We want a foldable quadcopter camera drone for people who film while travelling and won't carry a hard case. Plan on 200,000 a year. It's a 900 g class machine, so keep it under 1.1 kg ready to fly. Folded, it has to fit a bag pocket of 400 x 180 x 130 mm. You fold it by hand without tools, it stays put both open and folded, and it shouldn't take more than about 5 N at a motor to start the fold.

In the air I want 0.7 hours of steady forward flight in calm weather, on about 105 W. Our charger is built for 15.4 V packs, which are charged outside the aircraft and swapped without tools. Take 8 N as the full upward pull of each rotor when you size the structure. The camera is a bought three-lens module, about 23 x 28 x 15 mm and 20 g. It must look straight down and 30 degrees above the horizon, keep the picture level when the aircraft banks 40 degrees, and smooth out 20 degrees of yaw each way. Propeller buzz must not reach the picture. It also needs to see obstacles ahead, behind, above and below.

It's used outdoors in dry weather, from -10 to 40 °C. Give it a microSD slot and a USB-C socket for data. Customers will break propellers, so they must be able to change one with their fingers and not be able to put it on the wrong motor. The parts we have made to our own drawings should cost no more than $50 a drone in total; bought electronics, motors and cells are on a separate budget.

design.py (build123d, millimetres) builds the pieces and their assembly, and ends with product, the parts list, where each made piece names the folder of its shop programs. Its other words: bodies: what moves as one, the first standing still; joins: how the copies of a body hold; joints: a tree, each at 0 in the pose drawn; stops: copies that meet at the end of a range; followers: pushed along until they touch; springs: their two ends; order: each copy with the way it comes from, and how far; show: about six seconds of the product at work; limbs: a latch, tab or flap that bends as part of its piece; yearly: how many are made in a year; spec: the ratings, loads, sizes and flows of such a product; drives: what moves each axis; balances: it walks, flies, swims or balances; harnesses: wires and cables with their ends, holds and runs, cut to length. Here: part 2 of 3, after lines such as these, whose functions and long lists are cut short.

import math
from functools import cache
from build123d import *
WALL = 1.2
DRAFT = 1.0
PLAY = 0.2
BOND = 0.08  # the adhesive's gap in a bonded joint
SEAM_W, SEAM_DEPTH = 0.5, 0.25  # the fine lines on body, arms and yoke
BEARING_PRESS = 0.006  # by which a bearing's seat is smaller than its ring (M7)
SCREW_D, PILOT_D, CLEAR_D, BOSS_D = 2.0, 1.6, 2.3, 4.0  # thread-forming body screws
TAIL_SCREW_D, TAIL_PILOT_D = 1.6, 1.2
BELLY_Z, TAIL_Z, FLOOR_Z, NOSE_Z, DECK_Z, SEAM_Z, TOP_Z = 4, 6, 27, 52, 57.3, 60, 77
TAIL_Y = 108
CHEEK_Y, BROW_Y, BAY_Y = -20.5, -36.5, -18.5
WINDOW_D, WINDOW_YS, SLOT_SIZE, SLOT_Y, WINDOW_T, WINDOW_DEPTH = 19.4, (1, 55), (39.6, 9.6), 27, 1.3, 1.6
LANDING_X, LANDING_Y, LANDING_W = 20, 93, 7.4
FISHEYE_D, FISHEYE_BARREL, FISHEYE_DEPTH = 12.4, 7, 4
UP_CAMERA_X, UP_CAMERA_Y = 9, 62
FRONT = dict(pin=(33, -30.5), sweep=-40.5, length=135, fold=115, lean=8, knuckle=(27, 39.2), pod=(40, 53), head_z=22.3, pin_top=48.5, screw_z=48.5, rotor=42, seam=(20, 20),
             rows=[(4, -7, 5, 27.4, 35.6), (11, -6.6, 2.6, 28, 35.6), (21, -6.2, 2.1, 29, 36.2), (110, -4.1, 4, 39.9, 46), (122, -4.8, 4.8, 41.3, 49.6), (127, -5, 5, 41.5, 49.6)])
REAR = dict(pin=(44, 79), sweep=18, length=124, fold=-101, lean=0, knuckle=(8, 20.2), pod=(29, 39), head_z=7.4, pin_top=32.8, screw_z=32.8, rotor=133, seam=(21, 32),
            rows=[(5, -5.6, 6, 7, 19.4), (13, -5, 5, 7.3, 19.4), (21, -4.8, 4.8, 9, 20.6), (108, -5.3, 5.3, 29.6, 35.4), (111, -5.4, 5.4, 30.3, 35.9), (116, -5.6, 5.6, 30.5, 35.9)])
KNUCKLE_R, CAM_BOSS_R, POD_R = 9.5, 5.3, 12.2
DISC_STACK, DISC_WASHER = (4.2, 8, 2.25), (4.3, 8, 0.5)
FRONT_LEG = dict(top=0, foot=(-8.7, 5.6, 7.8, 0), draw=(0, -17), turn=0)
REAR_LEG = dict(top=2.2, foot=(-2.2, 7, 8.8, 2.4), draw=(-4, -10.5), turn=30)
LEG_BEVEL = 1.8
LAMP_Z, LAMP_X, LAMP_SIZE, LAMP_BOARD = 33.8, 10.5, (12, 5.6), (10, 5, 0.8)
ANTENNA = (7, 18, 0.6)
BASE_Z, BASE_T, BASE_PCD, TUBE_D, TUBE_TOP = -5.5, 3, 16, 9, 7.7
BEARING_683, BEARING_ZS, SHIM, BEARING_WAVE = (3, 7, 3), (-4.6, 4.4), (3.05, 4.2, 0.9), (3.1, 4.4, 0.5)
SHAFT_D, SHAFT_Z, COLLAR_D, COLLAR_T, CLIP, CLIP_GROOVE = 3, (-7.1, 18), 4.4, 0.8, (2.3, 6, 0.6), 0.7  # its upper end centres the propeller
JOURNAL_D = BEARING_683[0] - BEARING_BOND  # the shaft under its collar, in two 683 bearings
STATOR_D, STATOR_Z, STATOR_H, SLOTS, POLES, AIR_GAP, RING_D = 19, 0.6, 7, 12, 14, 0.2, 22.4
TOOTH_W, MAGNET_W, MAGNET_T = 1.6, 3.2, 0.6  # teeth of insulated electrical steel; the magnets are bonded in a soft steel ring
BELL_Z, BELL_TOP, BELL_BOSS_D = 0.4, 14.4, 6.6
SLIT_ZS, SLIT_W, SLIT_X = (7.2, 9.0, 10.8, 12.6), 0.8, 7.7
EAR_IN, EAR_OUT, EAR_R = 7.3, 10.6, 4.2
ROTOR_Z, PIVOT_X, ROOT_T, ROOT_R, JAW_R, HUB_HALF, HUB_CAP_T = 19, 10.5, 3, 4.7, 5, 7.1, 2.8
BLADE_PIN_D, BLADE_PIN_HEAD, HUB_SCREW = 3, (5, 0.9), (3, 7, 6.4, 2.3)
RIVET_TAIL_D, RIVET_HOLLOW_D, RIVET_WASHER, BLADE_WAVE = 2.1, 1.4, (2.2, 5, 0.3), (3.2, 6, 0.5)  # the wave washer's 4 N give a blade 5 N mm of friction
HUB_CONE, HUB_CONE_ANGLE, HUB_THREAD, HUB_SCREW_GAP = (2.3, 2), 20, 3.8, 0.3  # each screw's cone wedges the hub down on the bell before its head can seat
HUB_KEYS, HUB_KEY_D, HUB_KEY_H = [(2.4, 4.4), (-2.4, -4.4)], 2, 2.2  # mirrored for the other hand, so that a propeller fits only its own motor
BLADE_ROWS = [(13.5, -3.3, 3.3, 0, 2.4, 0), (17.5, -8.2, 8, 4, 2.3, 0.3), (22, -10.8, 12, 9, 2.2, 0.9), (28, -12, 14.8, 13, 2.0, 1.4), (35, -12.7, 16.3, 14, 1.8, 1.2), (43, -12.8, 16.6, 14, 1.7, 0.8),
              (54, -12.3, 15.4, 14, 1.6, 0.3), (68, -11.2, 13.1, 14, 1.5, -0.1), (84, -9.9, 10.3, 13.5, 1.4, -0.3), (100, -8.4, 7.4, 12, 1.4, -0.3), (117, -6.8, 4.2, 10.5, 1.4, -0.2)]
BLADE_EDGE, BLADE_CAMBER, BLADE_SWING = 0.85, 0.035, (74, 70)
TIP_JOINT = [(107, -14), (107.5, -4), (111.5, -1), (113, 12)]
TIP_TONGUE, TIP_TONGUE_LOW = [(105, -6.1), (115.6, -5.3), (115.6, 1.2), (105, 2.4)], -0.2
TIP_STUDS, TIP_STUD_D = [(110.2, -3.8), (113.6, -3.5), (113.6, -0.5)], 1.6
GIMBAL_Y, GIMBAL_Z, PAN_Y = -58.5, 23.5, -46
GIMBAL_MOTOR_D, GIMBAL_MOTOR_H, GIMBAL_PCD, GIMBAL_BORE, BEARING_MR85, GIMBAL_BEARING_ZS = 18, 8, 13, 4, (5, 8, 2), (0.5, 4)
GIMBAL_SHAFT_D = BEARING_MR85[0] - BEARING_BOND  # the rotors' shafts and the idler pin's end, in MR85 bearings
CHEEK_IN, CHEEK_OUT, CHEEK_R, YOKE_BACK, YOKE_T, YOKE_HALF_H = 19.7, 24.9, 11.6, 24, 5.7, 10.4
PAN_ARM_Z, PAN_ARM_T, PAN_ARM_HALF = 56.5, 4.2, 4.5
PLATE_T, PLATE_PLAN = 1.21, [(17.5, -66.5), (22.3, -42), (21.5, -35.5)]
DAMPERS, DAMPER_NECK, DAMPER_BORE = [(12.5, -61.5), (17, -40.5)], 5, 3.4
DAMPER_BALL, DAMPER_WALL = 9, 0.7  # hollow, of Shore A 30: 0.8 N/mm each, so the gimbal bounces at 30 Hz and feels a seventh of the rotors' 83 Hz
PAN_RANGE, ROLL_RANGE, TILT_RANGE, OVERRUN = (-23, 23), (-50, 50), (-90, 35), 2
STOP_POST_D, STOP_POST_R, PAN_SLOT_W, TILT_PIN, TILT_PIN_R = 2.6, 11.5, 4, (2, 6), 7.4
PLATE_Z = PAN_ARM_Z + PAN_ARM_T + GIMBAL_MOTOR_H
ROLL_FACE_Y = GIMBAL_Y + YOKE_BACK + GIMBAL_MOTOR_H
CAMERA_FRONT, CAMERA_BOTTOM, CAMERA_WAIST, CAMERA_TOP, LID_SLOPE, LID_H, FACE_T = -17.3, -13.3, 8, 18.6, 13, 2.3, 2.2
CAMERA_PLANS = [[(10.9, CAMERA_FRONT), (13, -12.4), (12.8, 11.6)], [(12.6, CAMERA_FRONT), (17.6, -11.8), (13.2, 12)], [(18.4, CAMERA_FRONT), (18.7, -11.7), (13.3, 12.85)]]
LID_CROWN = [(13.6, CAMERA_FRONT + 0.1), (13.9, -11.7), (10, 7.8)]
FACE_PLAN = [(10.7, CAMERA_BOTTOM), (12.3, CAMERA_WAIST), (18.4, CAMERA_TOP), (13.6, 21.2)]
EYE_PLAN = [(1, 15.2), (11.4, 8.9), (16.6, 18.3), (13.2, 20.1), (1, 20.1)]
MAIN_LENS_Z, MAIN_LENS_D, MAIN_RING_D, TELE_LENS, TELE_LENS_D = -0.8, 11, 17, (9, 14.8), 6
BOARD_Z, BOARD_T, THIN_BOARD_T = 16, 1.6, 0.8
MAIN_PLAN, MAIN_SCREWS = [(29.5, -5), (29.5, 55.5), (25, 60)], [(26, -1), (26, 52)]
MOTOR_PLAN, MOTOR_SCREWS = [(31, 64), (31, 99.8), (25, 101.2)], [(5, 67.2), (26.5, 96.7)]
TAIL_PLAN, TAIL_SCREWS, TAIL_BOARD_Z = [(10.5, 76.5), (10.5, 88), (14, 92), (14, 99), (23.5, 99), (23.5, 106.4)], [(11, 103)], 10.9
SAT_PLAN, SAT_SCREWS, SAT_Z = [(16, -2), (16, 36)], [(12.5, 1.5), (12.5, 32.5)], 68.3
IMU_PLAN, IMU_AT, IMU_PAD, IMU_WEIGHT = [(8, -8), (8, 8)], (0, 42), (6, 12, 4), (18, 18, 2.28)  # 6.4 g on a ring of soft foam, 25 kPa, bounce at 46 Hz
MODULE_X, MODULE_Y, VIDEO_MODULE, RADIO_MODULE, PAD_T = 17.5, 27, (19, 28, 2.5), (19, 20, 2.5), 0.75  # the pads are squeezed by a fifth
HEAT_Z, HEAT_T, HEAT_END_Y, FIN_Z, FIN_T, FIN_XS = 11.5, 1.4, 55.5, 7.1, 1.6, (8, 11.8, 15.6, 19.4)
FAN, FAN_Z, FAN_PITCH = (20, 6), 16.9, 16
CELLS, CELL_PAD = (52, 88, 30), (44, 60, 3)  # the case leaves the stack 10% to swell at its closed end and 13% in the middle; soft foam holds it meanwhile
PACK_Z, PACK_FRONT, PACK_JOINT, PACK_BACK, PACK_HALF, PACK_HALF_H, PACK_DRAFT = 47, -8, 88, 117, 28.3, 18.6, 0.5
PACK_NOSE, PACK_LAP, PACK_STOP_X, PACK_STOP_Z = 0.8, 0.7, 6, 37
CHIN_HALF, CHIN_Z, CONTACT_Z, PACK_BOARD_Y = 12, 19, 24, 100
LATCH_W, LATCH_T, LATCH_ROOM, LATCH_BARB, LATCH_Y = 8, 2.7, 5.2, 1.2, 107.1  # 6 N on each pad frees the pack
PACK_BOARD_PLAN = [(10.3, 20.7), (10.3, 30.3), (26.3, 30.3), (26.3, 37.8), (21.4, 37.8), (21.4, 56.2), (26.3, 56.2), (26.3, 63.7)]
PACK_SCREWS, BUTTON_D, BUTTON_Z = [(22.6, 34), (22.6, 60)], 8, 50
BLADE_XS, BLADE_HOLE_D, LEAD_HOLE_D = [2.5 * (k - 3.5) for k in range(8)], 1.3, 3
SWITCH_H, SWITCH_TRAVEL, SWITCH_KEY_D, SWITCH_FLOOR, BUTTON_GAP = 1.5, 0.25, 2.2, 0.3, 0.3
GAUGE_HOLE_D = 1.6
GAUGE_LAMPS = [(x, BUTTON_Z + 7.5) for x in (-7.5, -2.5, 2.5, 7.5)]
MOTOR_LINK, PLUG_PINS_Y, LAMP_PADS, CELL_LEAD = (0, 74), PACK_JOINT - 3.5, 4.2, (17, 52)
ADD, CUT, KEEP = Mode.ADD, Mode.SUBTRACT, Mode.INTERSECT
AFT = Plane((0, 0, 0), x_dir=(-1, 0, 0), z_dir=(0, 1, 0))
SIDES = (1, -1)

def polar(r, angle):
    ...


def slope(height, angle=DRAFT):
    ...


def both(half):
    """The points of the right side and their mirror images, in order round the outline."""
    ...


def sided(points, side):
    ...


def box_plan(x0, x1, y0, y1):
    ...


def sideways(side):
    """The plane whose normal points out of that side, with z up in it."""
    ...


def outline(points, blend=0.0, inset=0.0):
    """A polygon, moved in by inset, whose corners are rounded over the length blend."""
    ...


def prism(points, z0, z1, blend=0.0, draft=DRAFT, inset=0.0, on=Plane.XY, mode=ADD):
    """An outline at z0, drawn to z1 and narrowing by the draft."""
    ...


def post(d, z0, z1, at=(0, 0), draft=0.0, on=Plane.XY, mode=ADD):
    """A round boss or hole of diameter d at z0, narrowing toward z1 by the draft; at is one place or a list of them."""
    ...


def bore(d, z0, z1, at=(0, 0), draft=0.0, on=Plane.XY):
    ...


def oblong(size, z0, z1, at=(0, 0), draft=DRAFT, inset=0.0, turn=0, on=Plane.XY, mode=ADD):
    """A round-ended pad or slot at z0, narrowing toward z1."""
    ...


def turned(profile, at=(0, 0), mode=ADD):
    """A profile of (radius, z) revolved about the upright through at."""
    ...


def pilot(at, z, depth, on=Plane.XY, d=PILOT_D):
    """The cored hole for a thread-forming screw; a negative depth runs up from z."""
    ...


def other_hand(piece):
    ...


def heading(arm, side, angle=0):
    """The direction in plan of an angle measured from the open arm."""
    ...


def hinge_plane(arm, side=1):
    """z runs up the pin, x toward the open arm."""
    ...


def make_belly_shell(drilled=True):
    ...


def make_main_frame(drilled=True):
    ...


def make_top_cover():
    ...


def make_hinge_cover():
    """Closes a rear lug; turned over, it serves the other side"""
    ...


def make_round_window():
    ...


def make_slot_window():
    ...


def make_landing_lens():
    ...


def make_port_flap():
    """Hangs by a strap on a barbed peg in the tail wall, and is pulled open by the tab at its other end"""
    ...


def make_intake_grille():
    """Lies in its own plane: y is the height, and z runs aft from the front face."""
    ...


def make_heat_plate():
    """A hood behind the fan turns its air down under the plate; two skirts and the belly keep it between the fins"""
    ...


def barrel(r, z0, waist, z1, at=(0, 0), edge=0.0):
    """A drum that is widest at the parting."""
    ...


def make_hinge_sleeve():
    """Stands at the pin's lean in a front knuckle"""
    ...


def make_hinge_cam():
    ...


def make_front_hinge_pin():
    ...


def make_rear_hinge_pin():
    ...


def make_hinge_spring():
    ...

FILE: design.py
def leg_skin(arm, leg, inset=0.0, past=0.0, mode=ADD):
    """A loft of D-shaped sections from the foot to the pod."""
    height, r = arm["pod"][0], POD_R - 0.45
    top = (leg["top"], r - leg["top"], math.sqrt(r * r - leg["top"] ** 2), 0)
    sections = []
    for z in (inset, height / 3, 2 * height / 3, height + past):
        flat, depth, half, y = (a + (b - a) * z / height for a, b in zip(leg["foot"], top))
        radius = (half * half + depth * depth) / (2 * depth) - inset
        depth -= 2 * inset
        half = math.sqrt(depth * (2 * radius - depth))
        ends = [(flat + inset, y + way * half, z) for way in SIDES]
        section = Face(Wire([Edge.make_three_point_arc(ends[1], (flat + inset + depth, y, z), ends[0]), Edge.make_line(*ends)]))
        sections.append(section.fillet_2d(1 - inset / 2, section.vertices()))
    return loft(sections, mode=mode)


LAMP_PLANE = Plane((LAMP_X, 0, LAMP_Z), x_dir=(-slope(1, FRONT_LEG["draw"][1]), 0, 1), z_dir=(1, 0, slope(1, FRONT_LEG["draw"][1])))


def antenna_plane(arm, leg):
    """On the inside of a leg's flat wall, y up along it."""
    lean, z = (leg["top"] - leg["foot"][0]) / arm["pod"][0], ANTENNA[1] / 2 + 3
    return Plane((leg["foot"][0] + lean * z + WALL, 0, z), x_dir=(0, 1, 0), z_dir=(1, 0, -lean))


def leg_shell(arm, leg):
    z, r = arm["pod"][0], POD_R - WALL - 0.1
    with BuildPart() as part:
        turned([(r - 1.5, z + WALL), (r, z + WALL), (r - 0.4, z + 2.3), (r - 1.1, z + 2.3)])  # spigot
        prism([(leg["top"] + 1, z), (20, z), (20, z + 4), (leg["top"], z + 4)], -20, 20, draft=0, on=Plane.XZ, mode=CUT)
        prism(box_plan(-20, 0, -4.5, 4.5), z + 4, z, draft=3, mode=CUT)
        bore(6.2, z + 4, z, [polar(BASE_PCD / 2, a - leg["turn"]) for a in (0, 120, 240)], 18)
        turned([(0, z), (POD_R - 0.4, z), (POD_R - 0.05, z + WALL), (0, z + WALL)])
        leg_skin(arm, leg)
        if leg is FRONT_LEG:
            oblong(LAMP_SIZE, 0, -2.2, draft=-3, inset=-1, on=LAMP_PLANE)
        else:
            with BuildPart():  # the bevel between flat side and pod
                prism([(leg["top"] - LEG_BEVEL, z), (leg["top"] + 0.5, z), (leg["top"], z - LEG_BEVEL)], -POD_R, POD_R, draft=0, on=Plane.XZ)
                post(2 * r - 1, z, z - LEG_BEVEL, draft=20, mode=KEEP)
        leg_skin(arm, leg, WALL, WALL + 0.1, CUT)
        if leg is FRONT_LEG:
            oblong(LAMP_SIZE, 0, -0.6, on=LAMP_PLANE, mode=CUT)
            oblong(LAMP_SIZE, -0.6, -3.4, inset=0.7, on=LAMP_PLANE, mode=CUT)
    return part.part


def make_front_leg():
    return leg_shell(FRONT, FRONT_LEG)


def make_rear_right_leg():
    return leg_shell(REAR, REAR_LEG)


def make_rear_left_leg():
    return other_hand(make_rear_right_leg())


def make_lamp_lens():
    with BuildPart() as part:
        oblong(LAMP_SIZE, -0.6, 0.9, draft=3, inset=0.08)
        fillet(part.faces().sort_by(Axis.Z)[-1].edges(), 0.8)
        for way in SIDES:
            post(1.6, -0.6, -3.2, (way * 4.1, 0), 2)  # pegs for the lamp board
    return part.part


# ---------------------------------------------------------------- rotor motors and propellers
BASE_HOLES = [polar(BASE_PCD / 2, a) for a in (0, 120, 240)]
BEARING_TOP = BEARING_ZS[1] + BEARING_683[2]
CLIP_Z = BEARING_ZS[0] - SHIM[2] - CLIP[2]
COLLAR_Z = BEARING_TOP + BEARING_WAVE[2]
JAW_LOW, JAW_HIGH = ROTOR_Z - ROOT_T / 2 - PLAY, ROTOR_Z + ROOT_T / 2
HUB_TOP = JAW_HIGH + HUB_CAP_T
RIVET_SHOULDER_Z = BELL_TOP + BLADE_PIN_HEAD[1] + 0.1


def make_motor_base(machined=True):
    flange = BASE_Z + BASE_T
    lobes = [polar(r, a + turn) for a in (0, 120, 240) for r, turn in ((10.6, -13), (10.6, 13), (5.2, 60))]
    with BuildPart() as part:
        prism(lobes, BASE_Z, flange, 1.9, 1.5)
        post(TUBE_D + 1, flange, TUBE_TOP, draft=1.5)
        if machined:
            turned([(TUBE_D / 2 - 0.02, STATOR_Z), (TUBE_D, STATOR_Z), (TUBE_D, TUBE_TOP), (TUBE_D / 2 - 0.32, TUBE_TOP), (TUBE_D / 2 - 0.02, TUBE_TOP - 0.3)], mode=CUT)
            seat = (BEARING_683[1] - BEARING_PRESS) / 2
            low, high = BEARING_ZS[0] + BEARING_683[2], BEARING_ZS[1]  # each bearing goes in from its own end, up to a shoulder
            turned([(0, BASE_Z), (seat + 0.3, BASE_Z), (seat, BASE_Z + 0.3), (seat, low), (seat - 0.5, low), (seat - 0.5, high), (seat, high), (seat, TUBE_TOP - 0.2), (seat + 0.2, TUBE_TOP), (0, TUBE_TOP)], mode=CUT)
            for at in BASE_HOLES:
                bore(2, BASE_Z, flange, at)  # M2
        else:
            bore(5.7, BASE_Z, TUBE_TOP, draft=2.5)
    return part.part


@cache
def make_motor_bell_cw(machined=True):
    """In the finished motor, it is balanced to G6.3 by dabs of epoxy under its roof, put in through the top slits"""
    inner, roof, boss = RING_D / 2 - 0.25, BELL_TOP - WALL, COLLAR_Z + COLLAR_T
    with BuildPart() as part:
        with BuildSketch(Plane.XZ):  # the two cheeks that carry the hub
            with Locations((0, ROTOR_Z)):
                Circle(EAR_R)
            shoulder = polar(EAR_R, 20)
            add(outline(both([(8.5, BELL_TOP - 0.5), (5.2, ROTOR_Z - 2), (shoulder[0], ROTOR_Z + shoulder[1])])))
        extrude(amount=POD_R, both=True)
        prism(box_plan(-15, 15, -EAR_OUT - 0.03, EAR_OUT + 0.03), BELL_TOP - 0.5, 24, mode=KEEP)
        prism(box_plan(-15, 15, -EAR_IN, EAR_IN), BELL_TOP - 0.5, 24, draft=-1.5, mode=CUT)
        post(2 * POD_R + 2, BELL_Z, BELL_TOP)
        post(2 * POD_R, BELL_Z, 24, draft=DRAFT, mode=KEEP)
        post(HUB_KEY_D, BELL_TOP, BELL_TOP + HUB_KEY_H, HUB_KEYS, 5)
        turned([(0, BELL_Z), (inner, BELL_Z), (inner - 0.4, roof - 0.6), (inner - 1, roof), (BELL_BOSS_D / 2 + 0.3, roof), (BELL_BOSS_D / 2, boss), (0, boss)], mode=CUT)
        if machined:
            bore(RING_D + 0.04, BELL_Z, STATOR_Z + STATOR_H)
            bore(SHAFT_D - 0.02, boss, BELL_TOP)
            bore(HUB_SCREW[0], -POD_R, POD_R, (0, ROTOR_Z), on=Plane.XZ)  # M3
            with Locations(*[(side * (SLIT_X + 5), 0, z) for side in SIDES for z in SLIT_ZS]):
                Box(10, 2 * POD_R, SLIT_W, mode=CUT)
    return part.part


def make_motor_bell_ccw(machined=True):
    return other_hand(make_motor_bell_cw(machined))


def make_motor_shaft():
    """The bell is pressed on up to the collar, under which a wave washer preloads both bearings"""
    (z0, z1), r, journal, groove, top = SHAFT_Z, SHAFT_D / 2, JOURNAL_D / 2, CLIP[0] / 2, CLIP_Z + CLIP[2]
    with BuildPart() as part:  # groove for a DIN 6799 clip
        turned([(0, z0), (journal - 0.2, z0), (journal, z0 + 0.2), (journal, top - CLIP_GROOVE), (groove, top - CLIP_GROOVE), (groove, top), (journal, top),
                (journal, COLLAR_Z), (r, COLLAR_Z), (r, z1 - 0.3), (r - 0.3, z1), (0, z1)])
        post(COLLAR_D, COLLAR_Z, COLLAR_Z + COLLAR_T)
    return part.part


def wound_core(d, hub_d, z, height, slots, overhang, tooth=None):
    """Teeth with their shoes and coils round a hub."""
    pitch, half = math.pi * d / slots, slope(hub_d / 2, 180 / slots) - 0.1
    with BuildSketch(Plane.XY.offset(z), mode=Mode.PRIVATE) as lamination:
        Circle(d / 2)
        Circle(d / 2 - 0.6, mode=CUT)
        with PolarLocations(d / 2, slots, 180 / slots):
            Rectangle(2, pitch / 4, mode=CUT)
        with PolarLocations(d / 4, slots):
            Rectangle(d / 2 - 0.6, tooth or pitch / 4)
        Circle(hub_d / 2)
    extrude(lamination.sketch, height)
    coil = prism(box_plan(-half, half, z - overhang, z + height + overhang), hub_d / 2 + 0.2, d / 2 - 0.9, overhang * 0.8, 0, on=Plane.YZ, mode=Mode.PRIVATE)
    with PolarLocations(0, slots):
        add(coil)


def make_motor_stator():
    with BuildPart() as part:
        wound_core(STATOR_D, TUBE_D + 2, STATOR_Z, STATOR_H, SLOTS, 1.2, TOOTH_W)
        bore(TUBE_D, 0, TUBE_TOP)
    return part.part


def make_magnet_ring():
    face = STATOR_D / 2 + AIR_GAP
    with BuildPart() as part:
        with BuildSketch(Plane.XY.offset(STATOR_Z)):
            Circle(RING_D / 2)
            Circle(face + MAGNET_T, mode=CUT)
            with PolarLocations(face, POLES, 180 / POLES):
                Rectangle(2 * MAGNET_T, MAGNET_W)
            Circle(face, mode=CUT)
        extrude(amount=STATOR_H)
    return part.part


def hub_plate(z0, z1):
    """A jaw with its pin holes, drafted and counterbored toward z1."""
    x, y = polar(JAW_R, 75)
    with BuildSketch(Plane.XY.offset(z0), mode=Mode.PRIVATE) as plan:
        add(outline(both([(3.9, -HUB_HALF), (PIVOT_X + x, -y), (PIVOT_X + x, y), (3.9, HUB_HALF)])))
        with Locations((PIVOT_X, 0), (-PIVOT_X, 0)):
            Circle(JAW_R)
    extrude(plan.sketch, z1 - z0, taper=2)
    for side in SIDES:
        bore(BLADE_PIN_D + 0.05, z0, z1, (side * PIVOT_X, 0))
        bore(BLADE_PIN_HEAD[0] + 0.4, z1, z1 + math.copysign(BLADE_PIN_HEAD[1] + 0.1, z0 - z1), (side * PIVOT_X, 0), 3)


def cradle(y, r):
    """A U round the hub screws' axis, open upward."""
    top = JAW_HIGH + 1
    corners = [(r, y, ROTOR_Z), (r + 0.1, y, top), (-r - 0.1, y, top), (-r, y, ROTOR_Z)]
    return Face(Wire([*map(Edge.make_line, corners, corners[1:]), Edge.make_three_point_arc(corners[-1], (0, y, ROTOR_Z - r), corners[0])]))


@cache
def make_propeller_hub_cw(reamed=True):
    (cone_d, cone_length), saddle, take_up = HUB_CONE, PIVOT_X - ROOT_R - 1.4, 0.5
    cone_y = EAR_OUT + HUB_SCREW_GAP - HUB_SCREW[1] + cone_length
    with BuildPart() as part:
        hub_plate(JAW_LOW, BELL_TOP)
        prism(box_plan(-saddle, saddle, -HUB_HALF + 0.3, HUB_HALF - 0.3), JAW_LOW, JAW_HIGH, 0.6)
        # tapered seats for the two screws, the cap's socket, the pilot hole for the shaft and the holes for the bell's keys
        for side in SIDES:
            loft([cradle(side * (cone_y + run), cone_d / 2 + run * slope(1, HUB_CONE_ANGLE)) for run in (1.2, -cone_length - take_up)], ruled=True, mode=CUT)
        oblong((6, 4), JAW_HIGH, SHAFT_Z[1] + 0.2, mode=CUT)
        bore(SHAFT_D + 0.02 if reamed else SHAFT_D - 0.3, BELL_TOP, JAW_HIGH)
        bore(SHAFT_D + 0.6, BELL_TOP, BELL_TOP + 0.5, draft=45)
        bore(HUB_KEY_D + 0.3, BELL_TOP, BELL_TOP + HUB_KEY_H + 0.2, HUB_KEYS, 5)
    return part.part


def make_propeller_hub_ccw(reamed=True):
    return other_hand(make_propeller_hub_cw(reamed))


def make_hub_cap():
    with BuildPart() as part:
        hub_plate(JAW_HIGH, HUB_TOP)
        oblong((6, 4), JAW_HIGH, JAW_HIGH - 0.8, draft=5, inset=0.06)  # spigot
    return part.part


def blade_pin_profile(riveted=True):
    """A shoulder rivet. Its shank sets the grip; the hollow tail is rolled over a steel washer that lies on the shoulder, so the jaws feel nothing of it."""
    r, head, t = BLADE_PIN_D / 2, BLADE_PIN_HEAD[0] / 2, BLADE_PIN_HEAD[1]
    low, high, neck, hollow, rim, rim_t = RIVET_SHOULDER_Z, HUB_TOP - 0.1 - t, RIVET_TAIL_D / 2, RIVET_HOLLOW_D / 2, 1.6, 0.35
    face = low - RIVET_WASHER[2]
    end = face - rim_t * (1 if riveted else (rim ** 2 - hollow ** 2) / (neck ** 2 - hollow ** 2))
    tail = [(rim, end), (rim, face), (neck, face)] if riveted else [(neck, end)]
    return [(0, face + 0.1), (hollow, face + 0.1), (hollow, end), *tail, (neck, low), (r, low), (r, high), (head, high), (head, high + t - 0.2), (head - 0.2, high + t), (0, high + t)]


def make_blade_pin():
    with BuildPart() as part:
        turned(blade_pin_profile())
    return part.part


def hub_screw_profile(d=HUB_SCREW[0]):
    (_, length, head_d, head_t), (cone_d, cone_length) = HUB_SCREW, HUB_CONE
    point = [(0, -length), (cone_d / 2 - slope(cone_length, HUB_CONE_ANGLE), -length), (cone_d / 2, cone_length - length), (cone_d / 2, -HUB_THREAD - 0.3)]
    return [*point, (d / 2, -HUB_THREAD), (d / 2, 0), (head_d / 2, 0), (head_d / 2, head_t - 0.4), (head_d / 2 - 0.4, head_t), (0, head_t)]


def make_hub_screw():
    with BuildPart() as part:
        turned(hub_screw_profile())
    return part.part


def camber_point(row, share, rise=0.0):
    """The point at that share of a blade section's chord, rise above its camber line."""
    radius, lead, trail, angle, _, height = row
    y = lead + (trail - lead) * share
    camber = BLADE_CAMBER * (trail - lead) * min(angle / 10, 1) * 4 * share * (1 - share)
    return Vector(radius - PIVOT_X, y, ((lead + trail) / 2 - y) * math.tan(math.radians(angle)) + height + camber + rise)


@cache
def blade_skin():
    """The aerofoil of a blade that turns clockwise seen from above."""
    sections = []
    for row in BLADE_ROWS:
        top, bottom = ([camber_point(row, share, way * (BLADE_EDGE + (row[4] - BLADE_EDGE) * full) / 2) for share, full in ((0, 0), (0.3, 1), (0.65, 0.75), (1, 0))] for way in SIDES)
        curves = [Edge.make_spline(points, parameters=[0, 0.3, 0.65, 1]) for points in (top, bottom)]
        sections.append(Face(Wire([curves[0], Edge.make_line(top[-1], bottom[-1]), curves[1], Edge.make_line(bottom[0], top[0])])))
    with BuildPart(mode=Mode.PRIVATE) as skin:
        loft(sections)
    return skin.part


def over_camber(rise, mode=ADD):
    """The room over the outer blade, from rise above its camber line."""
    sections = []
    for row in BLADE_ROWS[-2:]:
        line = [camber_point(row, share, rise) for share in (-0.1, 0.5, 1.1)]
        corners = [line[-1], line[-1] + Vector(0, 0, 5), line[0] + Vector(0, 0, 5), line[0]]
        sections.append(Face(Wire([Edge.make_three_point_arc(*line), *map(Edge.make_line, corners, corners[1:])])))
    return loft(sections, ruled=True, mode=mode)


@cache
def tip_room():
    """Where the soft tip lies: beyond the joint, round and through a perforated tongue of the blade's upper half."""
    along = lambda points: [(r - PIVOT_X, y) for r, y in points]
    with BuildPart(mode=Mode.PRIVATE) as room:
        prism(along([*TIP_JOINT, (130, 12), (130, -14)]), -8, 8, 1.8, 0)
        with BuildPart(mode=CUT):
            prism(along(TIP_TONGUE), -8, 8, 1, 0)
            over_camber(TIP_TONGUE_LOW, KEEP)
            bore(TIP_STUD_D, -8, 8, along(TIP_STUDS))
    return room.part


@cache
def make_blade_cw():
    with BuildPart() as part:
        add(blade_skin())
        add(tip_room(), mode=CUT)
        barrel(ROOT_R, -ROOT_T / 2, 0, ROOT_T / 2)
        bore(BLADE_PIN_D + PLAY, -ROOT_T, ROOT_T)
        bore(BLADE_WAVE[1] + 0.4, -ROOT_T, JAW_LOW - ROTOR_Z + BLADE_WAVE[2])  # seat of the wave washer
    return part.part


def make_blade_ccw():
    return other_hand(make_blade_cw())


@cache
def make_soft_tip_cw():
    with BuildPart() as part:
        add(blade_skin())
        add(tip_room(), mode=KEEP)
    return part.part


def make_soft_tip_ccw():
    return other_hand(make_soft_tip_cw())


# ---------------------------------------------------------------- gimbal and camera
GIMBAL_HOLES, GIMBAL_LEAD = [polar(GIMBAL_PCD / 2, a) for a in (60, 180, 300)], (GIMBAL_PCD / 2, 0)
# each motor's plane: origin on the stator's face, z toward the rotor, x toward its lead
PAN_MOTOR = Plane((0, PAN_Y, PLATE_Z), x_dir=(0, 1, 0), z_dir=(0, 0, -1))
ROLL_MOTOR = Plane((0, ROLL_FACE_Y, GIMBAL_Z), x_dir=(0, 0, 1), z_dir=(0, -1, 0))
TILT_MOTOR = Plane((CHEEK_IN, GIMBAL_Y, GIMBAL_Z), x_dir=(0, 1, 0), z_dir=(-1, 0, 0))
STATOR_HOLES = [*[(1.8, at) for at in GIMBAL_HOLES], (3, GIMBAL_LEAD), (5, (0, 0))]
# The tilt stator floats in wider holes until the idler pin is in and has lined it up; only then is it screwed tight
TILT_HOLES = [(max(d, 2.1), at) for d, at in STATOR_HOLES]
# The pan post runs in a slot of the plate; the roll post of the pan arm meets two posts on the yoke
PAN_POST = (0, PAN_Y - STOP_POST_R)
PAN_SLOT_END = (polar(STOP_POST_R, PAN_RANGE[1] + OVERRUN)[1] - 0.6, PAN_POST[1] + 0.5)
ROLL_POSTS = both([polar(STOP_POST_R, 90 - ROLL_RANGE[1] - OVERRUN - math.degrees(STOP_POST_D / STOP_POST_R))])
LID_PLANE = Plane(Plane((0, CAMERA_FRONT, CAMERA_TOP), x_dir=(1, 0, 0), z_dir=(0, slope(1, LID_SLOPE), 1)).location * Pos(0, -CAMERA_FRONT))
ROTOR_SOCKET_D = GIMBAL_MOTOR_D + 0.1


def make_gimbal_stator():
    with BuildPart() as part:
        post(GIMBAL_MOTOR_D - 0.6, 0, 2)
        post(9.2, 2, 6)
        wound_core(14.4, 9.6, 2.9, 3, 9, 0.6)
        bore(BEARING_MR85[1] - 0.8, 0, 6)
        bore(BEARING_MR85[1] - BEARING_PRESS, 0, GIMBAL_BEARING_ZS[0] + BEARING_MR85[2])
        bore(BEARING_MR85[1] - BEARING_PRESS, GIMBAL_BEARING_ZS[1], 6)
        for at in GIMBAL_HOLES:
            bore(1.6, 0, 2, at)
    return part.part


def make_gimbal_rotor():
    r, shaft, hollow = GIMBAL_MOTOR_D / 2, GIMBAL_SHAFT_D / 2, GIMBAL_BORE / 2
    with BuildPart() as part:
        turned([(hollow, 0.4), (shaft, 0.4), (shaft, 6), (shaft + 0.4, 6), (shaft + 0.4, 6.9), (7.4, 6.9), (7.4, 2.3), (r, 2.3), (r, GIMBAL_MOTOR_H - 0.3), (r - 0.3, GIMBAL_MOTOR_H),
                (hollow + 0.6, GIMBAL_MOTOR_H), (hollow, GIMBAL_MOTOR_H - 0.6)])
    return part.part


PLATE_HOLES = [*[(d, tuple(PAN_MOTOR.from_local_coords(at))[:2]) for d, at in STATOR_HOLES], *[(DAMPER_NECK, at) for at in both(DAMPERS)]]


def make_gimbal_plate():
    with BuildPart() as part:
        with BuildSketch() as blank:
            add(outline(both(PLATE_PLAN)))
            fillet(blank.vertices(), 3)
        extrude(amount=PLATE_T)
        for d, at in PLATE_HOLES:
            bore(d, 0, PLATE_T, at)
        oblong((2 * PAN_SLOT_END[0] + PAN_SLOT_W, PAN_SLOT_W), 0, PLATE_T, (0, PAN_SLOT_END[1]), 0, mode=CUT)
    return part.part


def damper_ball(d, neck_d, mode=ADD):
    """A ball between the damper's two flanges."""
    span, neck = PLATE_Z - DECK_Z - WALL, neck_d / 2
    with BuildSketch(Plane.XZ, mode=Mode.PRIVATE) as half:
        with BuildLine():
            Polyline((neck, span - 1), (0, span - 1), (0, 1), (neck, 1))
            ThreePointArc((neck, 1), (d / 2, span / 2), (neck, span - 1))
        make_face()
    return revolve(half.sketch, mode=mode)


def make_gimbal_damper():
    span, neck = PLATE_Z - DECK_Z - WALL, DAMPER_NECK / 2
    with BuildPart() as part:
        damper_ball(DAMPER_BALL, DAMPER_NECK + 0.4)
        for seat, out, grip in ((0, -1, WALL), (span, 1, PLATE_T)):
            turned([(r, seat + out * z) for r, z in ((0, -1), (neck + 0.8, -1), (neck + 0.8, 0), (neck, 0), (neck, grip), (neck + 0.7, grip), (neck - 0.2, grip + 1.1), (0, grip + 1.1))])
        damper_ball(DAMPER_BALL - 2 * DAMPER_WALL, DAMPER_BORE, CUT)
        bore(DAMPER_BORE, -span, 2 * span)
    return part.part

def make_pan_arm(machined=True):
    top, back, r = PAN_ARM_Z + PAN_ARM_T, ROLL_FACE_Y + PAN_ARM_T, GIMBAL_MOTOR_D / 2 + 0.8
    with BuildPart() as part:
        post(2 * r, ROLL_FACE_Y, back, (0, GIMBAL_Z), 1.5, AFT)
        prism(box_plan(-PAN_ARM_HALF, PAN_ARM_HALF, GIMBAL_Z, top - 0.2), ROLL_FACE_Y, back, 0, 1.5, on=AFT)
        prism(box_plan(-PAN_ARM_HALF - 0.3, PAN_ARM_HALF + 0.3, PAN_Y, back), top, PAN_ARM_Z, 0, 1.5)
        for z in (top + 2, PAN_ARM_Z):
            post(ROTOR_SOCKET_D + 2.7, top, z, (0, PAN_Y), 1.5)
        for z in (top + 2, PAN_ARM_Z + 2):
            oblong((6, STOP_POST_D + 1), top, z, (0, PAN_POST[1] + 1.2), 1.5, turn=90)
        post(STOP_POST_D, PLATE_Z + PLATE_T, top, PAN_POST, -DRAFT)
        post(STOP_POST_D, ROLL_FACE_Y - 5, ROLL_FACE_Y, (0, GIMBAL_Z + STOP_POST_R), -DRAFT, AFT)
        bore(ROTOR_SOCKET_D, top, top + 2, (0, PAN_Y), -2)
        bore(GIMBAL_MOTOR_D - 3, top, PAN_ARM_Z + WALL, (0, PAN_Y), 3)
        # one cable channel runs along the top and down the back
        prism(box_plan(WALL - PAN_ARM_HALF, PAN_ARM_HALF - WALL, PAN_Y, back + 2), top + 2, PAN_ARM_Z + WALL, 0, 3, mode=CUT)
        prism(box_plan(WALL + 0.1 - PAN_ARM_HALF, PAN_ARM_HALF - WALL - 0.1, GIMBAL_Z, top + 2), back, ROLL_FACE_Y + WALL, 0, 3, on=AFT, mode=CUT)
        bore(2 * (r - WALL), back, ROLL_FACE_Y + WALL, (0, GIMBAL_Z), 3, AFT)
        if machined:
            for d, at in STATOR_HOLES:
                bore(d, 0, -WALL, at, on=ROLL_MOTOR)
    return part.part


def yoke_plan(z, inset, start=-CHEEK_R - 1):
    """The yoke's U in plan, from y = start aft."""
    with BuildSketch(Plane.XY.offset(z), mode=Mode.PRIVATE) as plan:
        add(outline(box_plan(-CHEEK_OUT, CHEEK_OUT, -40, YOKE_BACK), 15, inset))
        add(outline(box_plan(-CHEEK_OUT, CHEEK_OUT, -40, YOKE_BACK), 15, YOKE_T - inset), mode=CUT)
        add(outline(box_plan(-30, 30, -50, start + inset)), mode=CUT)
    return plan.sketch.face()


CHEEK_MILLED = CHEEK_R + 0.4  # how far aft the cheeks are faced
CHEEK_SEAM_Y, TILT_BOSS_X = 5.3, CHEEK_IN + 3.4


def make_gimbal_yoke(machined=True):
    high, floor = CHEEK_R + 1, CHEEK_IN + WALL
    with BuildPart() as part:
        loft([yoke_plan(z, slope(z)) for z in (-high, 0, high)], ruled=True)
        with BuildSketch(Plane.YZ):
            Circle(CHEEK_R)
            add(outline(box_plan(0, YOKE_BACK + 1, -YOKE_HALF_H, YOKE_HALF_H)))
        extrude(amount=CHEEK_OUT + 1, both=True, mode=KEEP)
        prism(box_plan(-30, 30, CHEEK_SEAM_Y, CHEEK_SEAM_Y + SEAM_W), SEAM_DEPTH - YOKE_HALF_H, -high, draft=-10, mode=CUT)  # the line between cheeks and bridge
        # cable channel, socket of the roll rotor with its stop posts, and pockets under the caps
        loft([yoke_plan(z, 1.55 + slope(high - z, 1.5), 2) for z in (3, high)], ruled=True, mode=CUT)
        post(ROTOR_SOCKET_D + 2.4, YOKE_BACK - 0.6, YOKE_BACK + 2, draft=1.5, on=AFT)
        post(STOP_POST_D, YOKE_BACK + 5, YOKE_BACK - 0.6, ROLL_POSTS, -DRAFT, AFT)
        bore(ROTOR_SOCKET_D, YOKE_BACK, YOKE_BACK + 2, draft=-2, on=AFT)
        bore(GIMBAL_MOTOR_D - 3.5, YOKE_BACK, YOKE_BACK - YOKE_T + WALL + 0.4, draft=3, on=AFT)
        for side in SIDES:
            bore(2 * (CHEEK_R - 1.5), CHEEK_OUT, floor, draft=3, on=sideways(side))
            bore(2 * CHEEK_R + 0.4, CHEEK_OUT + 1, CHEEK_OUT - 0.5, draft=3, on=sideways(side))
        post(2 * TILT_PIN[0] + 0.6, -TILT_BOSS_X, -floor, (TILT_PIN_R, 0), -3, Plane.YZ)
        if machined:
            prism(box_plan(-CHEEK_IN, CHEEK_IN, -20, CHEEK_MILLED), -high, high, draft=0, mode=CUT)
            bore(TILT_PIN[0] - 0.02, -CHEEK_IN, -TILT_BOSS_X, (TILT_PIN_R, 0), on=Plane.YZ)
            for d, (y, z) in TILT_HOLES:
                bore(d, CHEEK_IN, floor, (y, z), on=Plane.YZ)
            bore(BEARING_MR85[0] - 0.02, -CHEEK_IN, -floor, on=Plane.YZ)
    return part.part


def make_yoke_cap():
    r = CHEEK_R - 1.65
    with BuildPart() as part:
        turned([(0, 0), (r - 1, 0), (r - 0.95, -0.6), (r - 0.05, -0.6), (r, 0), (CHEEK_R, 0), (CHEEK_R - 0.05, 0.5), (CHEEK_R - 0.9, 1), (0, 1.1)])
    return part.part


IDLER_STEP_Z = -1.6  # between the seat in the yoke and the end that slips into the bearing
IDLER_PROFILE = [(0, -5), (2.2, -5), (GIMBAL_SHAFT_D / 2, -4.6), (GIMBAL_SHAFT_D / 2, IDLER_STEP_Z), (2.5, IDLER_STEP_Z), (2.5, 0), (4, 0), (4, 1.2), (3.7, 1.5), (0, 1.5)]


def make_idler_pin():
    with BuildPart() as part:
        turned(IDLER_PROFILE)
    return part.part


def camera_skin(inset=0.0, mode=ADD):
    planes = (Plane.XY.offset(CAMERA_BOTTOM + inset), Plane.XY.offset(CAMERA_WAIST), LID_PLANE.offset(0.05 * bool(inset)))
    lean = (0.4, 0.1, -0.1) if inset else (0, 0, 0)
    return loft([plane * outline(both([(plan[0][0], plan[0][1] + back), *plan[1:]]), 1.2, inset) for plane, plan, back in zip(planes, CAMERA_PLANS, lean)], ruled=True, mode=mode)


BARREL_X, POCKET_X = CHEEK_IN - 0.5, CHEEK_IN - GIMBAL_MOTOR_H
LENSES = [(MAIN_LENS_D, (0, MAIN_LENS_Z)), *[(TELE_LENS_D, at) for at in both([TELE_LENS])]]


def make_camera_housing(machined=True):
    with BuildPart() as part:
        camera_skin()
        for side in SIDES:
            post(2 * CHEEK_R - 0.6, POCKET_X - 1, BARREL_X, draft=1.5, on=sideways(side))
        with BuildPart(mode=CUT):  # the room inside, narrower between the two pockets
            camera_skin(WALL)
            for side in SIDES:
                prism(sided(box_plan(POCKET_X - WALL, 25, -CHEEK_R, 15), side), CHEEK_R - 0.2, CAMERA_BOTTOM, 1, -DRAFT, mode=CUT)
        bore(ROTOR_SOCKET_D, POCKET_X, BARREL_X + 1, draft=-DRAFT, on=sideways(1))
        bore(ROTOR_SOCKET_D, POCKET_X + 1, BARREL_X + 1, draft=-3, on=sideways(-1))
        bore(GIMBAL_BORE + 1.5, POCKET_X, POCKET_X - 2, draft=3, on=sideways(1))
        post(BEARING_MR85[1] + 3, BARREL_X, POCKET_X, draft=-3, on=sideways(-1))
        for tilt, way in zip(TILT_RANGE, (-1, 1)):  # two ribs meet the stop pin of the yoke
            rib = box_plan(BEARING_MR85[1] / 2 + 1, ROTOR_SOCKET_D / 2 + 0.6, way * TILT_PIN[0] / 2, way * (TILT_PIN[0] / 2 + 1.4))
            prism(rib, -BARREL_X, -POCKET_X, draft=-2, on=Plane(Rot(X=tilt + way * OVERRUN) * Plane.YZ.location))
        bore(BEARING_MR85[1] - 0.9, BARREL_X, POCKET_X + 1, draft=3, on=sideways(-1))
        for d, at in LENSES:
            bore(d - 0.8, -CAMERA_FRONT, -CAMERA_FRONT - 2, at, 2, Plane.XZ)
        if machined:
            bore(BEARING_MR85[1] - BEARING_PRESS, BARREL_X, BARREL_X - BEARING_MR85[2] - 0.3, on=sideways(-1))
    return part.part


def make_camera_lid():
    plan, crown = CAMERA_PLANS[-1], LID_CROWN
    with BuildPart() as part:
        loft([outline(both(plan), 1.2), Pos(Z=1) * outline(both([*plan[:2], (plan[2][0], plan[2][1] - 1.2)]), 1.2, 0.05), Pos(Z=LID_H) * outline(both(crown), 1.2)], ruled=True)
        prism(both(crown), 0, LID_H - 1.1, 1.2, 3, WALL - 0.1, mode=CUT)
        for side in SIDES:
            prism(sided([(15.3, -9), (16.5, -9), (14.6, 0), (13.4, 0)], side), 0, -1, draft=3)
    return part.part


def make_lens_face():
    """Lies in its own plane: y is the height, and z runs forward from the housing."""
    r, rim = MAIN_LENS_D / 2, MAIN_RING_D / 2
    with BuildPart() as part:
        prism(both(FACE_PLAN), 0, FACE_T, 0.6, 3)
        for side in SIDES:
            prism(sided(EYE_PLAN, side), FACE_T, 1, 0.5, 5, mode=CUT)
        prism(both([(9.9, CAMERA_BOTTOM + 3.4), (11.2, CAMERA_WAIST - 0.6), (0, 14)]), FACE_T, FACE_T - 0.3, 0.4, 10, mode=CUT)
        turned([(0, 1.2), (r + 0.3, 1.2), (r + 0.7, 1.7), (r + 1.1, 1.7), (r + 1.35, 1.4), (r + 1.6, 1.7), (rim - 0.6, 1.7), (rim - 0.3, 1.4), (rim + 0.3, FACE_T), (0, FACE_T)], (0, MAIN_LENS_Z), CUT)
        for d, at in LENSES:
            bore(d + 0.1, 0, FACE_T, at, -2)
    return part.part


def make_camera_module():
    """Three cameras and an inertial sensor on one carrier, in the lens face's coordinates"""
    with BuildPart() as part:
        prism(box_plan(-8.8, 8.8, MAIN_LENS_Z - 9.5, MAIN_LENS_Z + 9.5), -1.7, -14.5, 1.5, 0)
        prism(box_plan(-8.8, 8.8, MAIN_LENS_Z, 13), -7, -8.5, draft=0)
        for d, (x, y) in LENSES:
            post(d - 1.1, 0, -2, (x, y))
            if x:
                prism(box_plan(x - 2.6, x + 2.6, y - 2.6, y + 2.6), -1.7, -8.5, 0.5, 0)
    return part.part


def dome(d, edge, rise):
    with BuildPart() as part:
        with BuildSketch(Plane.XZ):
            with BuildLine():
                Polyline((0, edge + rise), (0, 0), (d / 2, 0), (d / 2, edge))
                TangentArc((0, edge + rise), (d / 2, edge), tangent=(1, 0))
            make_face()
        revolve()
    return part.part


def make_fisheye_camera():
    r, barrel_r = FISHEYE_D / 2, FISHEYE_BARREL / 2
    with BuildPart() as part:
        turned([(0, -FISHEYE_DEPTH), (barrel_r, -FISHEYE_DEPTH), (barrel_r, 0.05), (r, 0.05), (r - 0.2, 0.7), (r - 0.9, 0.8), (r - 1.6, 0.3), (0, 0.3)])
    return part.part


# ---------------------------------------------------------------- battery
PACK_SECTION = box_plan(-PACK_HALF, PACK_HALF, PACK_Z - PACK_HALF_H, PACK_Z + PACK_HALF_H)


def make_battery_case():
    with BuildPart() as part:
        prism(PACK_SECTION, PACK_JOINT, PACK_FRONT + 2 * PACK_NOSE, 2.4, PACK_DRAFT, on=AFT)
        prism(PACK_SECTION, PACK_FRONT + 2 * PACK_NOSE, PACK_FRONT, 2.4, 27, slope(PACK_JOINT - PACK_FRONT - 2 * PACK_NOSE, PACK_DRAFT), AFT)  # leads the pack into its bay
        prism(PACK_SECTION, PACK_JOINT, PACK_FRONT + WALL, 2.4, PACK_DRAFT, WALL, AFT, CUT)
        prism(PACK_SECTION, PACK_JOINT, PACK_JOINT - PACK_LAP - BOND, 1.5, PACK_DRAFT, (WALL - BOND) / 2, AFT, CUT)  # step joint for the cap
    return part.part


def cap_section(recessed=True):
    low, high, notch = PACK_Z - PACK_HALF_H, PACK_Z + PACK_HALF_H, LATCH_W / 2 + 3.4
    recess = [(PACK_HALF, PACK_Z - notch), (PACK_HALF - LATCH_ROOM, PACK_Z - notch), (PACK_HALF - LATCH_ROOM, PACK_Z + notch), (PACK_HALF, PACK_Z + notch)]
    return both([(CHIN_HALF, CHIN_Z), (CHIN_HALF, low), (PACK_HALF, low), *(recess if recessed else []), (PACK_HALF, high)])


def make_battery_cap():
    behind = PACK_BOARD_Y + BOARD_T
    with BuildPart() as part:
        prism(PACK_SECTION, PACK_JOINT, PACK_JOINT - PACK_LAP, 1.5, PACK_DRAFT, (WALL + BOND) / 2, AFT)  # the lip that is bonded in the case
        prism(cap_section(False), PACK_JOINT, PACK_JOINT - PACK_LAP, 1.5, -PACK_DRAFT, WALL, AFT, CUT)
        prism(cap_section(False), PACK_JOINT, PACK_JOINT + 2, 1.5, PACK_DRAFT, on=AFT)
        prism(cap_section(), PACK_JOINT + 2, PACK_BACK, 1.5, PACK_DRAFT, slope(2, PACK_DRAFT), AFT)
        prism(cap_section(), PACK_JOINT, PACK_BACK - WALL, 1.5, PACK_DRAFT, WALL, AFT, CUT)
        for side in SIDES:  # latch arms with their barbs
            prism(sided(box_plan(PACK_HALF - LATCH_T, PACK_HALF - 0.05, PACK_Z - LATCH_W / 2, PACK_Z + LATCH_W / 2), side), PACK_JOINT + 2, PACK_BACK, 0.3, PACK_DRAFT, on=AFT)
            barb = [(PACK_HALF - 0.5, LATCH_Y - 5), (PACK_HALF + LATCH_BARB, LATCH_Y - 0.6), (PACK_HALF + LATCH_BARB, LATCH_Y), (PACK_HALF - 0.5, LATCH_Y)]
            prism(sided(barb, side), PACK_Z - 3, PACK_Z + 3, draft=0)
        for x, z in both(PACK_SCREWS):  # the board's bosses, each webbed to the wall
            post(BOSS_D, behind, PACK_BACK - WALL / 2, (x, z), -0.5, AFT)
            prism(box_plan(x - 0.5, x + 0.5, z, PACK_Z + math.copysign(PACK_HALF_H - 0.9, z - PACK_Z)), behind, PACK_BACK - WALL / 2, 0, -PACK_DRAFT, on=AFT)
        pilot(both(PACK_SCREWS), behind, -7, AFT)
        for x in (-7.5, 0, 7.5):  # ribs that back the board under its socket
            prism(box_plan(x - 0.5, x + 0.5, CHIN_Z + 0.9, CONTACT_Z - 2.1), behind, PACK_BACK - WALL / 2, 0, -PACK_DRAFT, on=AFT)
        bore(BUTTON_D + 0.4, PACK_BACK - WALL, PACK_BACK, (0, BUTTON_Z), 2, AFT)
        bore(GAUGE_HOLE_D, PACK_BACK - WALL, PACK_BACK, GAUGE_LAMPS, 2, AFT)
    return part.part


def make_power_button():
    """Its face lies just under the cap's, so that nothing flat can press it."""
    reach, r = PACK_BACK - WALL - PACK_BOARD_Y - BOARD_T - SWITCH_H - BUTTON_GAP, BUTTON_D / 2
    with BuildPart() as part:
        turned([(0, -reach), (1.1, -reach), (1.3, -1), (r + 1, -1), (r + 1.05, 0), (r, 0), (r - 0.05, WALL - 0.4), (r - 0.4, WALL - 0.1), (0, WALL - 0.1)])
    return part.part


def make_light_guide():
    """Leads the four gauge lamps to the cap, and shuts their holes."""
    places, reach = [(x, 0) for x, _ in GAUGE_LAMPS], PACK_BACK - WALL - PACK_BOARD_Y - BOARD_T - 1.5
    with BuildPart() as part:
        oblong((2 * places[-1][0] + 3.4, 3.4), 0, -WALL, draft=2)
        post(2.4, -WALL, -reach, places, 1.5)
        post(GAUGE_HOLE_D - 0.3, 0, WALL, places, DRAFT)
    return part.part


def make_power_switch():
    with BuildPart() as part:
        add(slab(5.2, 5.2, SWITCH_H - SWITCH_TRAVEL - 0.1))
        bore(SWITCH_KEY_D + 0.06, SWITCH_FLOOR, SWITCH_H)
    return part.part


def make_power_switch_key():
    with BuildPart() as part:
        post(SWITCH_KEY_D, SWITCH_FLOOR + SWITCH_TRAVEL, SWITCH_H)
    return part.part


def make_battery_socket():
    with BuildPart() as part:
        prism(box_plan(-10, 10, CONTACT_Z - 3, CONTACT_Z + 3), PACK_JOINT, PACK_BOARD_Y, 0.5, 0, on=AFT)
        with Locations(*[(x, PACK_JOINT, CONTACT_Z) for x in BLADE_XS]):
            Box(0.7, 15, 4.2, mode=CUT)
    return part.part


def make_battery_plug():
    with BuildPart() as part:
        prism(box_plan(-10, 10, BOARD_Z + BOARD_T, CONTACT_Z + 3), PACK_JOINT - 7, PACK_JOINT - 0.4, draft=0, on=AFT)
        with Locations(*[(x, PACK_JOINT, CONTACT_Z) for x in BLADE_XS]):
            Box(0.6, 13, 4)
    return part.part


def make_cell_pad():
    return slab(*CELL_PAD)


def make_cell_stack():
    width, length, height = CELLS
    with BuildPart() as part:
        for k in range(4):
            prism(box_plan(-width / 2, width / 2, (k - 2) * height / 4, (k - 1) * height / 4), 0, length, 2, 0, on=AFT)
    return part.part


# ---------------------------------------------------------------- boards and bought units
def bare_board(plan, screws, thickness, holes=()):
    with BuildPart() as part:
        prism(both(plan), 0, thickness, 1, 0)
        for at in both(screws):
            bore(2.2, 0, thickness, at)
        for d, at in holes:
            bore(d, 0, thickness, at)
    return part.part


LAMP_PLAN = [(LAMP_BOARD[0] / 2, -LAMP_BOARD[1] / 2), (LAMP_BOARD[0] / 2, LAMP_BOARD[1] / 2)]


def make_main_board():
    return bare_board(MAIN_PLAN, MAIN_SCREWS, BOARD_T)


def make_motor_board():
    return bare_board(MOTOR_PLAN, MOTOR_SCREWS, BOARD_T, [(BLADE_HOLE_D, [(x, PLUG_PINS_Y) for x in BLADE_XS])])


def make_tail_board():
    return bare_board(TAIL_PLAN, TAIL_SCREWS, THIN_BOARD_T)


def make_satellite_board():
    return bare_board(SAT_PLAN, SAT_SCREWS, THIN_BOARD_T)


def make_inertial_board():
    return bare_board(IMU_PLAN, [], THIN_BOARD_T)


def make_lamp_board():
    return bare_board(LAMP_PLAN, [], THIN_BOARD_T)


def make_battery_board():
    return bare_board(PACK_BOARD_PLAN, PACK_SCREWS, BOARD_T, [(BLADE_HOLE_D, [(x, CONTACT_Z) for x in BLADE_XS]), (LEAD_HOLE_D, both([CELL_LEAD]))])


def slab(length, width, height):
    with BuildPart() as part:
        with BuildSketch():
            RectangleRounded(length, width, 1)
        extrude(amount=height)
    return part.part


def make_inertial_pad():
    return ring(*IMU_PAD)


def make_inertial_weight():
    return slab(*IMU_WEIGHT)


def make_down_camera():
    with BuildPart() as part:
        prism(box_plan(-4.25, 4.25, -4.25, 4.25), 0, -5.5, 0.5, 0)
        post(7, -5.5, -9.5)
        bore(4.5, -9.5, -9, draft=45)
    return part.part


def make_range_sensor():
    with BuildPart() as part:
        prism(box_plan(-6, 6, -3, 3), 0, -8, 0.5, 0)
        for side in SIDES:
            post(4.6, -8, -9.8, (side * 3, 0))
    return part.part


def make_upward_cameras():
    with BuildPart() as part:
        prism(box_plan(-UP_CAMERA_X - 5, UP_CAMERA_X + 5, -4.5, 4.5), 0, -5, 1, 0)
        for side in SIDES:
            post(6, 0, WALL, (side * UP_CAMERA_X, 0))
            bore(4.5, WALL, WALL - 0.4, (side * UP_CAMERA_X, 0), 45)
    return part.part


def make_fan():
    size, depth = FAN
    with BuildPart() as part:
        with BuildSketch():
            RectangleRounded(size, size, 2)
            Circle(size / 2 - 0.8, mode=CUT)
            with GridLocations(FAN_PITCH, FAN_PITCH, 2, 2):
                Circle(PILOT_D / 2, mode=CUT)
        extrude(amount=depth)
        post(9, 0.5, depth)
        with Locations((0, 0, depth - 0.4)), PolarLocations(size / 3, 3, 90):
            Box(6, 1, 0.8)
        with Locations((0, 0, 2.7)), PolarLocations(6.4, 7):
            Box(4.6, 4, 0.5, rotation=(40, 0, 0))
    return part.part


def ring(inside, outside, width):
    with BuildPart() as part:
        post(outside, 0, width)
        bore(inside, 0, width)
    return part.part


def dowel(d, length):
    with BuildPart() as part:
        post(d, 0, length)
        chamfer(part.edges().filter_by(GeomType.CIRCLE), 0.2)
    return part.part


def bearing_rings(inside, outside, width):
    race = inside + (outside - inside) * 0.325
    return ring(inside, race, width), ring(race + 0.2, outside, width)


def make_shaft_clip():
    with BuildPart() as part:
        add(ring(*CLIP))
        prism([(0, -0.9), (4, -1.6), (4, 1.6), (0, 0.9)], 0, CLIP[2], draft=0, mode=CUT)
    return part.part


def screw(d, length, head_d, head_t, point=0.12):
    """A cross-recessed screw; point is the length of its tip in diameters."""
    tip = d * (0.1 if point > 0.5 else 0.38)
    with BuildPart() as part:
        turned([(0, -length), (tip, -length), (d / 2, point * d - length), (d / 2, 0), (head_d / 2, 0), (head_d / 2, head_t), (0, head_t)])
        fillet(part.faces().sort_by(Axis.Z)[-1].edges(), head_t / 2)
        with Locations((0, 0, head_t)):
            Box(d, d / 4, head_t, mode=CUT)
            Box(d / 4, d, head_t, mode=CUT)
    return part.part


# ---------------------------------------------------------------- places
ARMS = {"front right": (FRONT, 1), "front left": (FRONT, -1), "rear right": (REAR, 1), "rear left": (REAR, -1)}
CCW, CW = (0, 3), (1, 2)
ARM_AT = [Pos(side * arm["pin"][0], arm["pin"][1]) * Rot(Z=heading(arm, side)) for arm, side in ARMS.values()]
HINGE_AT = [hinge_plane(arm, side).location for arm, side in ARMS.values()]
HINGES, ROOTS = ([(at, arm, side) for at, (arm, side) in zip(places, ARMS.values())] for places in (HINGE_AT, ARM_AT))
MOTOR_AT = [at * Pos(arm["length"], 0, arm["pod"][1]) for at, arm, _ in ROOTS]
LEG_AT = [at * Pos(arm["length"], 0) * Rot(Z=side * (FRONT_LEG if arm is FRONT else REAR_LEG)["turn"]) for at, arm, side in ROOTS]
ROTOR_AT = [Pos(at.position) * Rot(Z=90 + side * (arm["rotor"] - 90)) for at, (arm, side) in zip(MOTOR_AT, ARMS.values())]
BLADE_AT = [[at * Rot(Z=turn) * Pos(PIVOT_X, 0, ROTOR_Z) for turn in (0, 180)] for at in ROTOR_AT]
LAMP_AT = [at * LAMP_PLANE.location for at in LEG_AT[:2]]
ANTENNA_AT = [at * antenna_plane(FRONT, FRONT_LEG).location for at in LEG_AT[:2]]
GIMBAL_AT = Pos(0, GIMBAL_Y, GIMBAL_Z)
GIMBAL_MOTORS = [plane.location for plane in (PAN_MOTOR, ROLL_MOTOR, TILT_MOTOR)]
FACE_AT = GIMBAL_AT * Plane.XZ.offset(-CAMERA_FRONT).location
BOARD_TOP = BOARD_Z + BOARD_T
MODULE_Z = BOARD_Z - VIDEO_MODULE[2]
CELLS_Y = PACK_FRONT + WALL + 0.1


def facing_aft(x, y, z):
    return Pos(x, y, z) * AFT.location


if __name__ == "__main__":
    sleeve, cam, spring, front_pin, rear_pin, front_leg = make_hinge_sleeve(), make_hinge_cam(), make_hinge_spring(), make_front_hinge_pin(), make_rear_hinge_pin(), make_front_leg()
    base, stator, magnets, shaft, clip = make_motor_base(), make_motor_stator(), make_magnet_ring(), make_motor_shaft(), make_shaft_clip()
    bell_cw, bell_ccw, hub_cw, hub_ccw = make_motor_bell_cw(), make_motor_bell_ccw(), make_propeller_hub_cw(), make_propeller_hub_ccw()
    hub_cap, blade_pin, hub_screw, hinge_cover = make_hub_cap(), make_blade_pin(), make_hub_screw(), make_hinge_cover()
    blade_cw, blade_ccw, tip_cw, tip_ccw = make_blade_cw(), make_blade_ccw(), make_soft_tip_cw(), make_soft_tip_ccw()
    gimbal_stator, gimbal_rotor, damper, yoke_cap = make_gimbal_stator(), make_gimbal_rotor(), make_gimbal_damper(), make_yoke_cap()
    round_window, landing_lens, lamp_lens, lamp_board = make_round_window(), make_landing_lens(), make_lamp_lens(), make_lamp_board()
    fisheye, fisheye_glass, tele_glass, down_camera, antenna = make_fisheye_camera(), dome(8.6, 0.2, 1.1), dome(TELE_LENS_D, 1, 0.6), make_down_camera(), slab(*ANTENNA)
    (motor_inner, motor_outer), (gimbal_inner, gimbal_outer) = bearing_rings(*BEARING_683), bearing_rings(*BEARING_MR85)
    shim, bearing_wave, blade_wave, rivet_washer, disc_stack, disc_washer = (ring(*sizes) for sizes in (SHIM, BEARING_WAVE, BLADE_WAVE, RIVET_WASHER, DISC_STACK, DISC_WASHER))
    thermal_pad, cell_pad = slab(18, 19, PAD_T), make_cell_pad()
    short_screw, (body_screw, long_screw) = screw(TAIL_SCREW_D, 4, 3, 1.3, 0.8), (screw(SCREW_D, length, 3.8, 1.6, 0.8) for length in (6, 11))
    motor_screw, hinge_screw, gimbal_screw = screw(2, 4, 4, 1.6), screw(2, 4, 6, 1), screw(1.6, 3, 3.2, 1.3)
    gimbal_bearings = [*(at * Pos(Z=z) for at in GIMBAL_MOTORS for z in GIMBAL_BEARING_ZS), GIMBAL_AT * sideways(-1).offset(BARREL_X - BEARING_MR85[2] - 0.3).location]
    assembly = Compound(children=[
        Location() * make_belly_shell(),  # Belly shell-1
        Location() * make_main_frame(),  # Main frame-1
        Location() * make_top_cover(),  # Top cover-1
        *[Pos(0, y, BELLY_Z + WINDOW_DEPTH - WINDOW_T) * round_window for y in WINDOW_YS],  # Round window
        Pos(0, SLOT_Y, BELLY_Z + WINDOW_DEPTH - WINDOW_T) * make_slot_window(),  # Slot window-1
        *[Pos(side * LANDING_X, 0, TAIL_Z) * landing_lens for side in SIDES],  # Landing lens
        facing_aft(0, TAIL_Y + 0.2, 0) * make_port_flap(),  # Port flap-1
        facing_aft(0, BAY_Y, 0) * make_intake_grille(),  # Intake grille-1
        facing_aft(0, BAY_Y + WALL, FAN_Z) * make_fan(),  # Fan-1
        *[Pos(side * FAN_PITCH / 2, BAY_Y, FAN_Z - FAN_PITCH / 2) * Rot(X=90) * body_screw for side in SIDES],  # Fan screw
        Location() * make_heat_plate(),  # Heat plate-1
        *[Pos(side * MODULE_X, MODULE_Y, HEAT_Z + HEAT_T) * thermal_pad for side in SIDES],  # Thermal pad
        Pos(Z=BOARD_Z) * make_main_board(),  # Main board-1
        Pos(MODULE_X, MODULE_Y, MODULE_Z) * slab(*VIDEO_MODULE),  # Video module-1
        Pos(-MODULE_X, MODULE_Y, MODULE_Z) * slab(*RADIO_MODULE),  # Radio module-1
        *[Pos(0, y, BOARD_Z) * down_camera for y in WINDOW_YS],  # Down camera
        Pos(0, SLOT_Y, BOARD_Z) * make_range_sensor(),  # Range sensor-1
        Pos(*IMU_AT, BOARD_TOP) * make_inertial_pad(),  # Inertial pad-1
        Pos(*IMU_AT, BOARD_TOP + IMU_PAD[2]) * make_inertial_weight(),  # Inertial weight-1
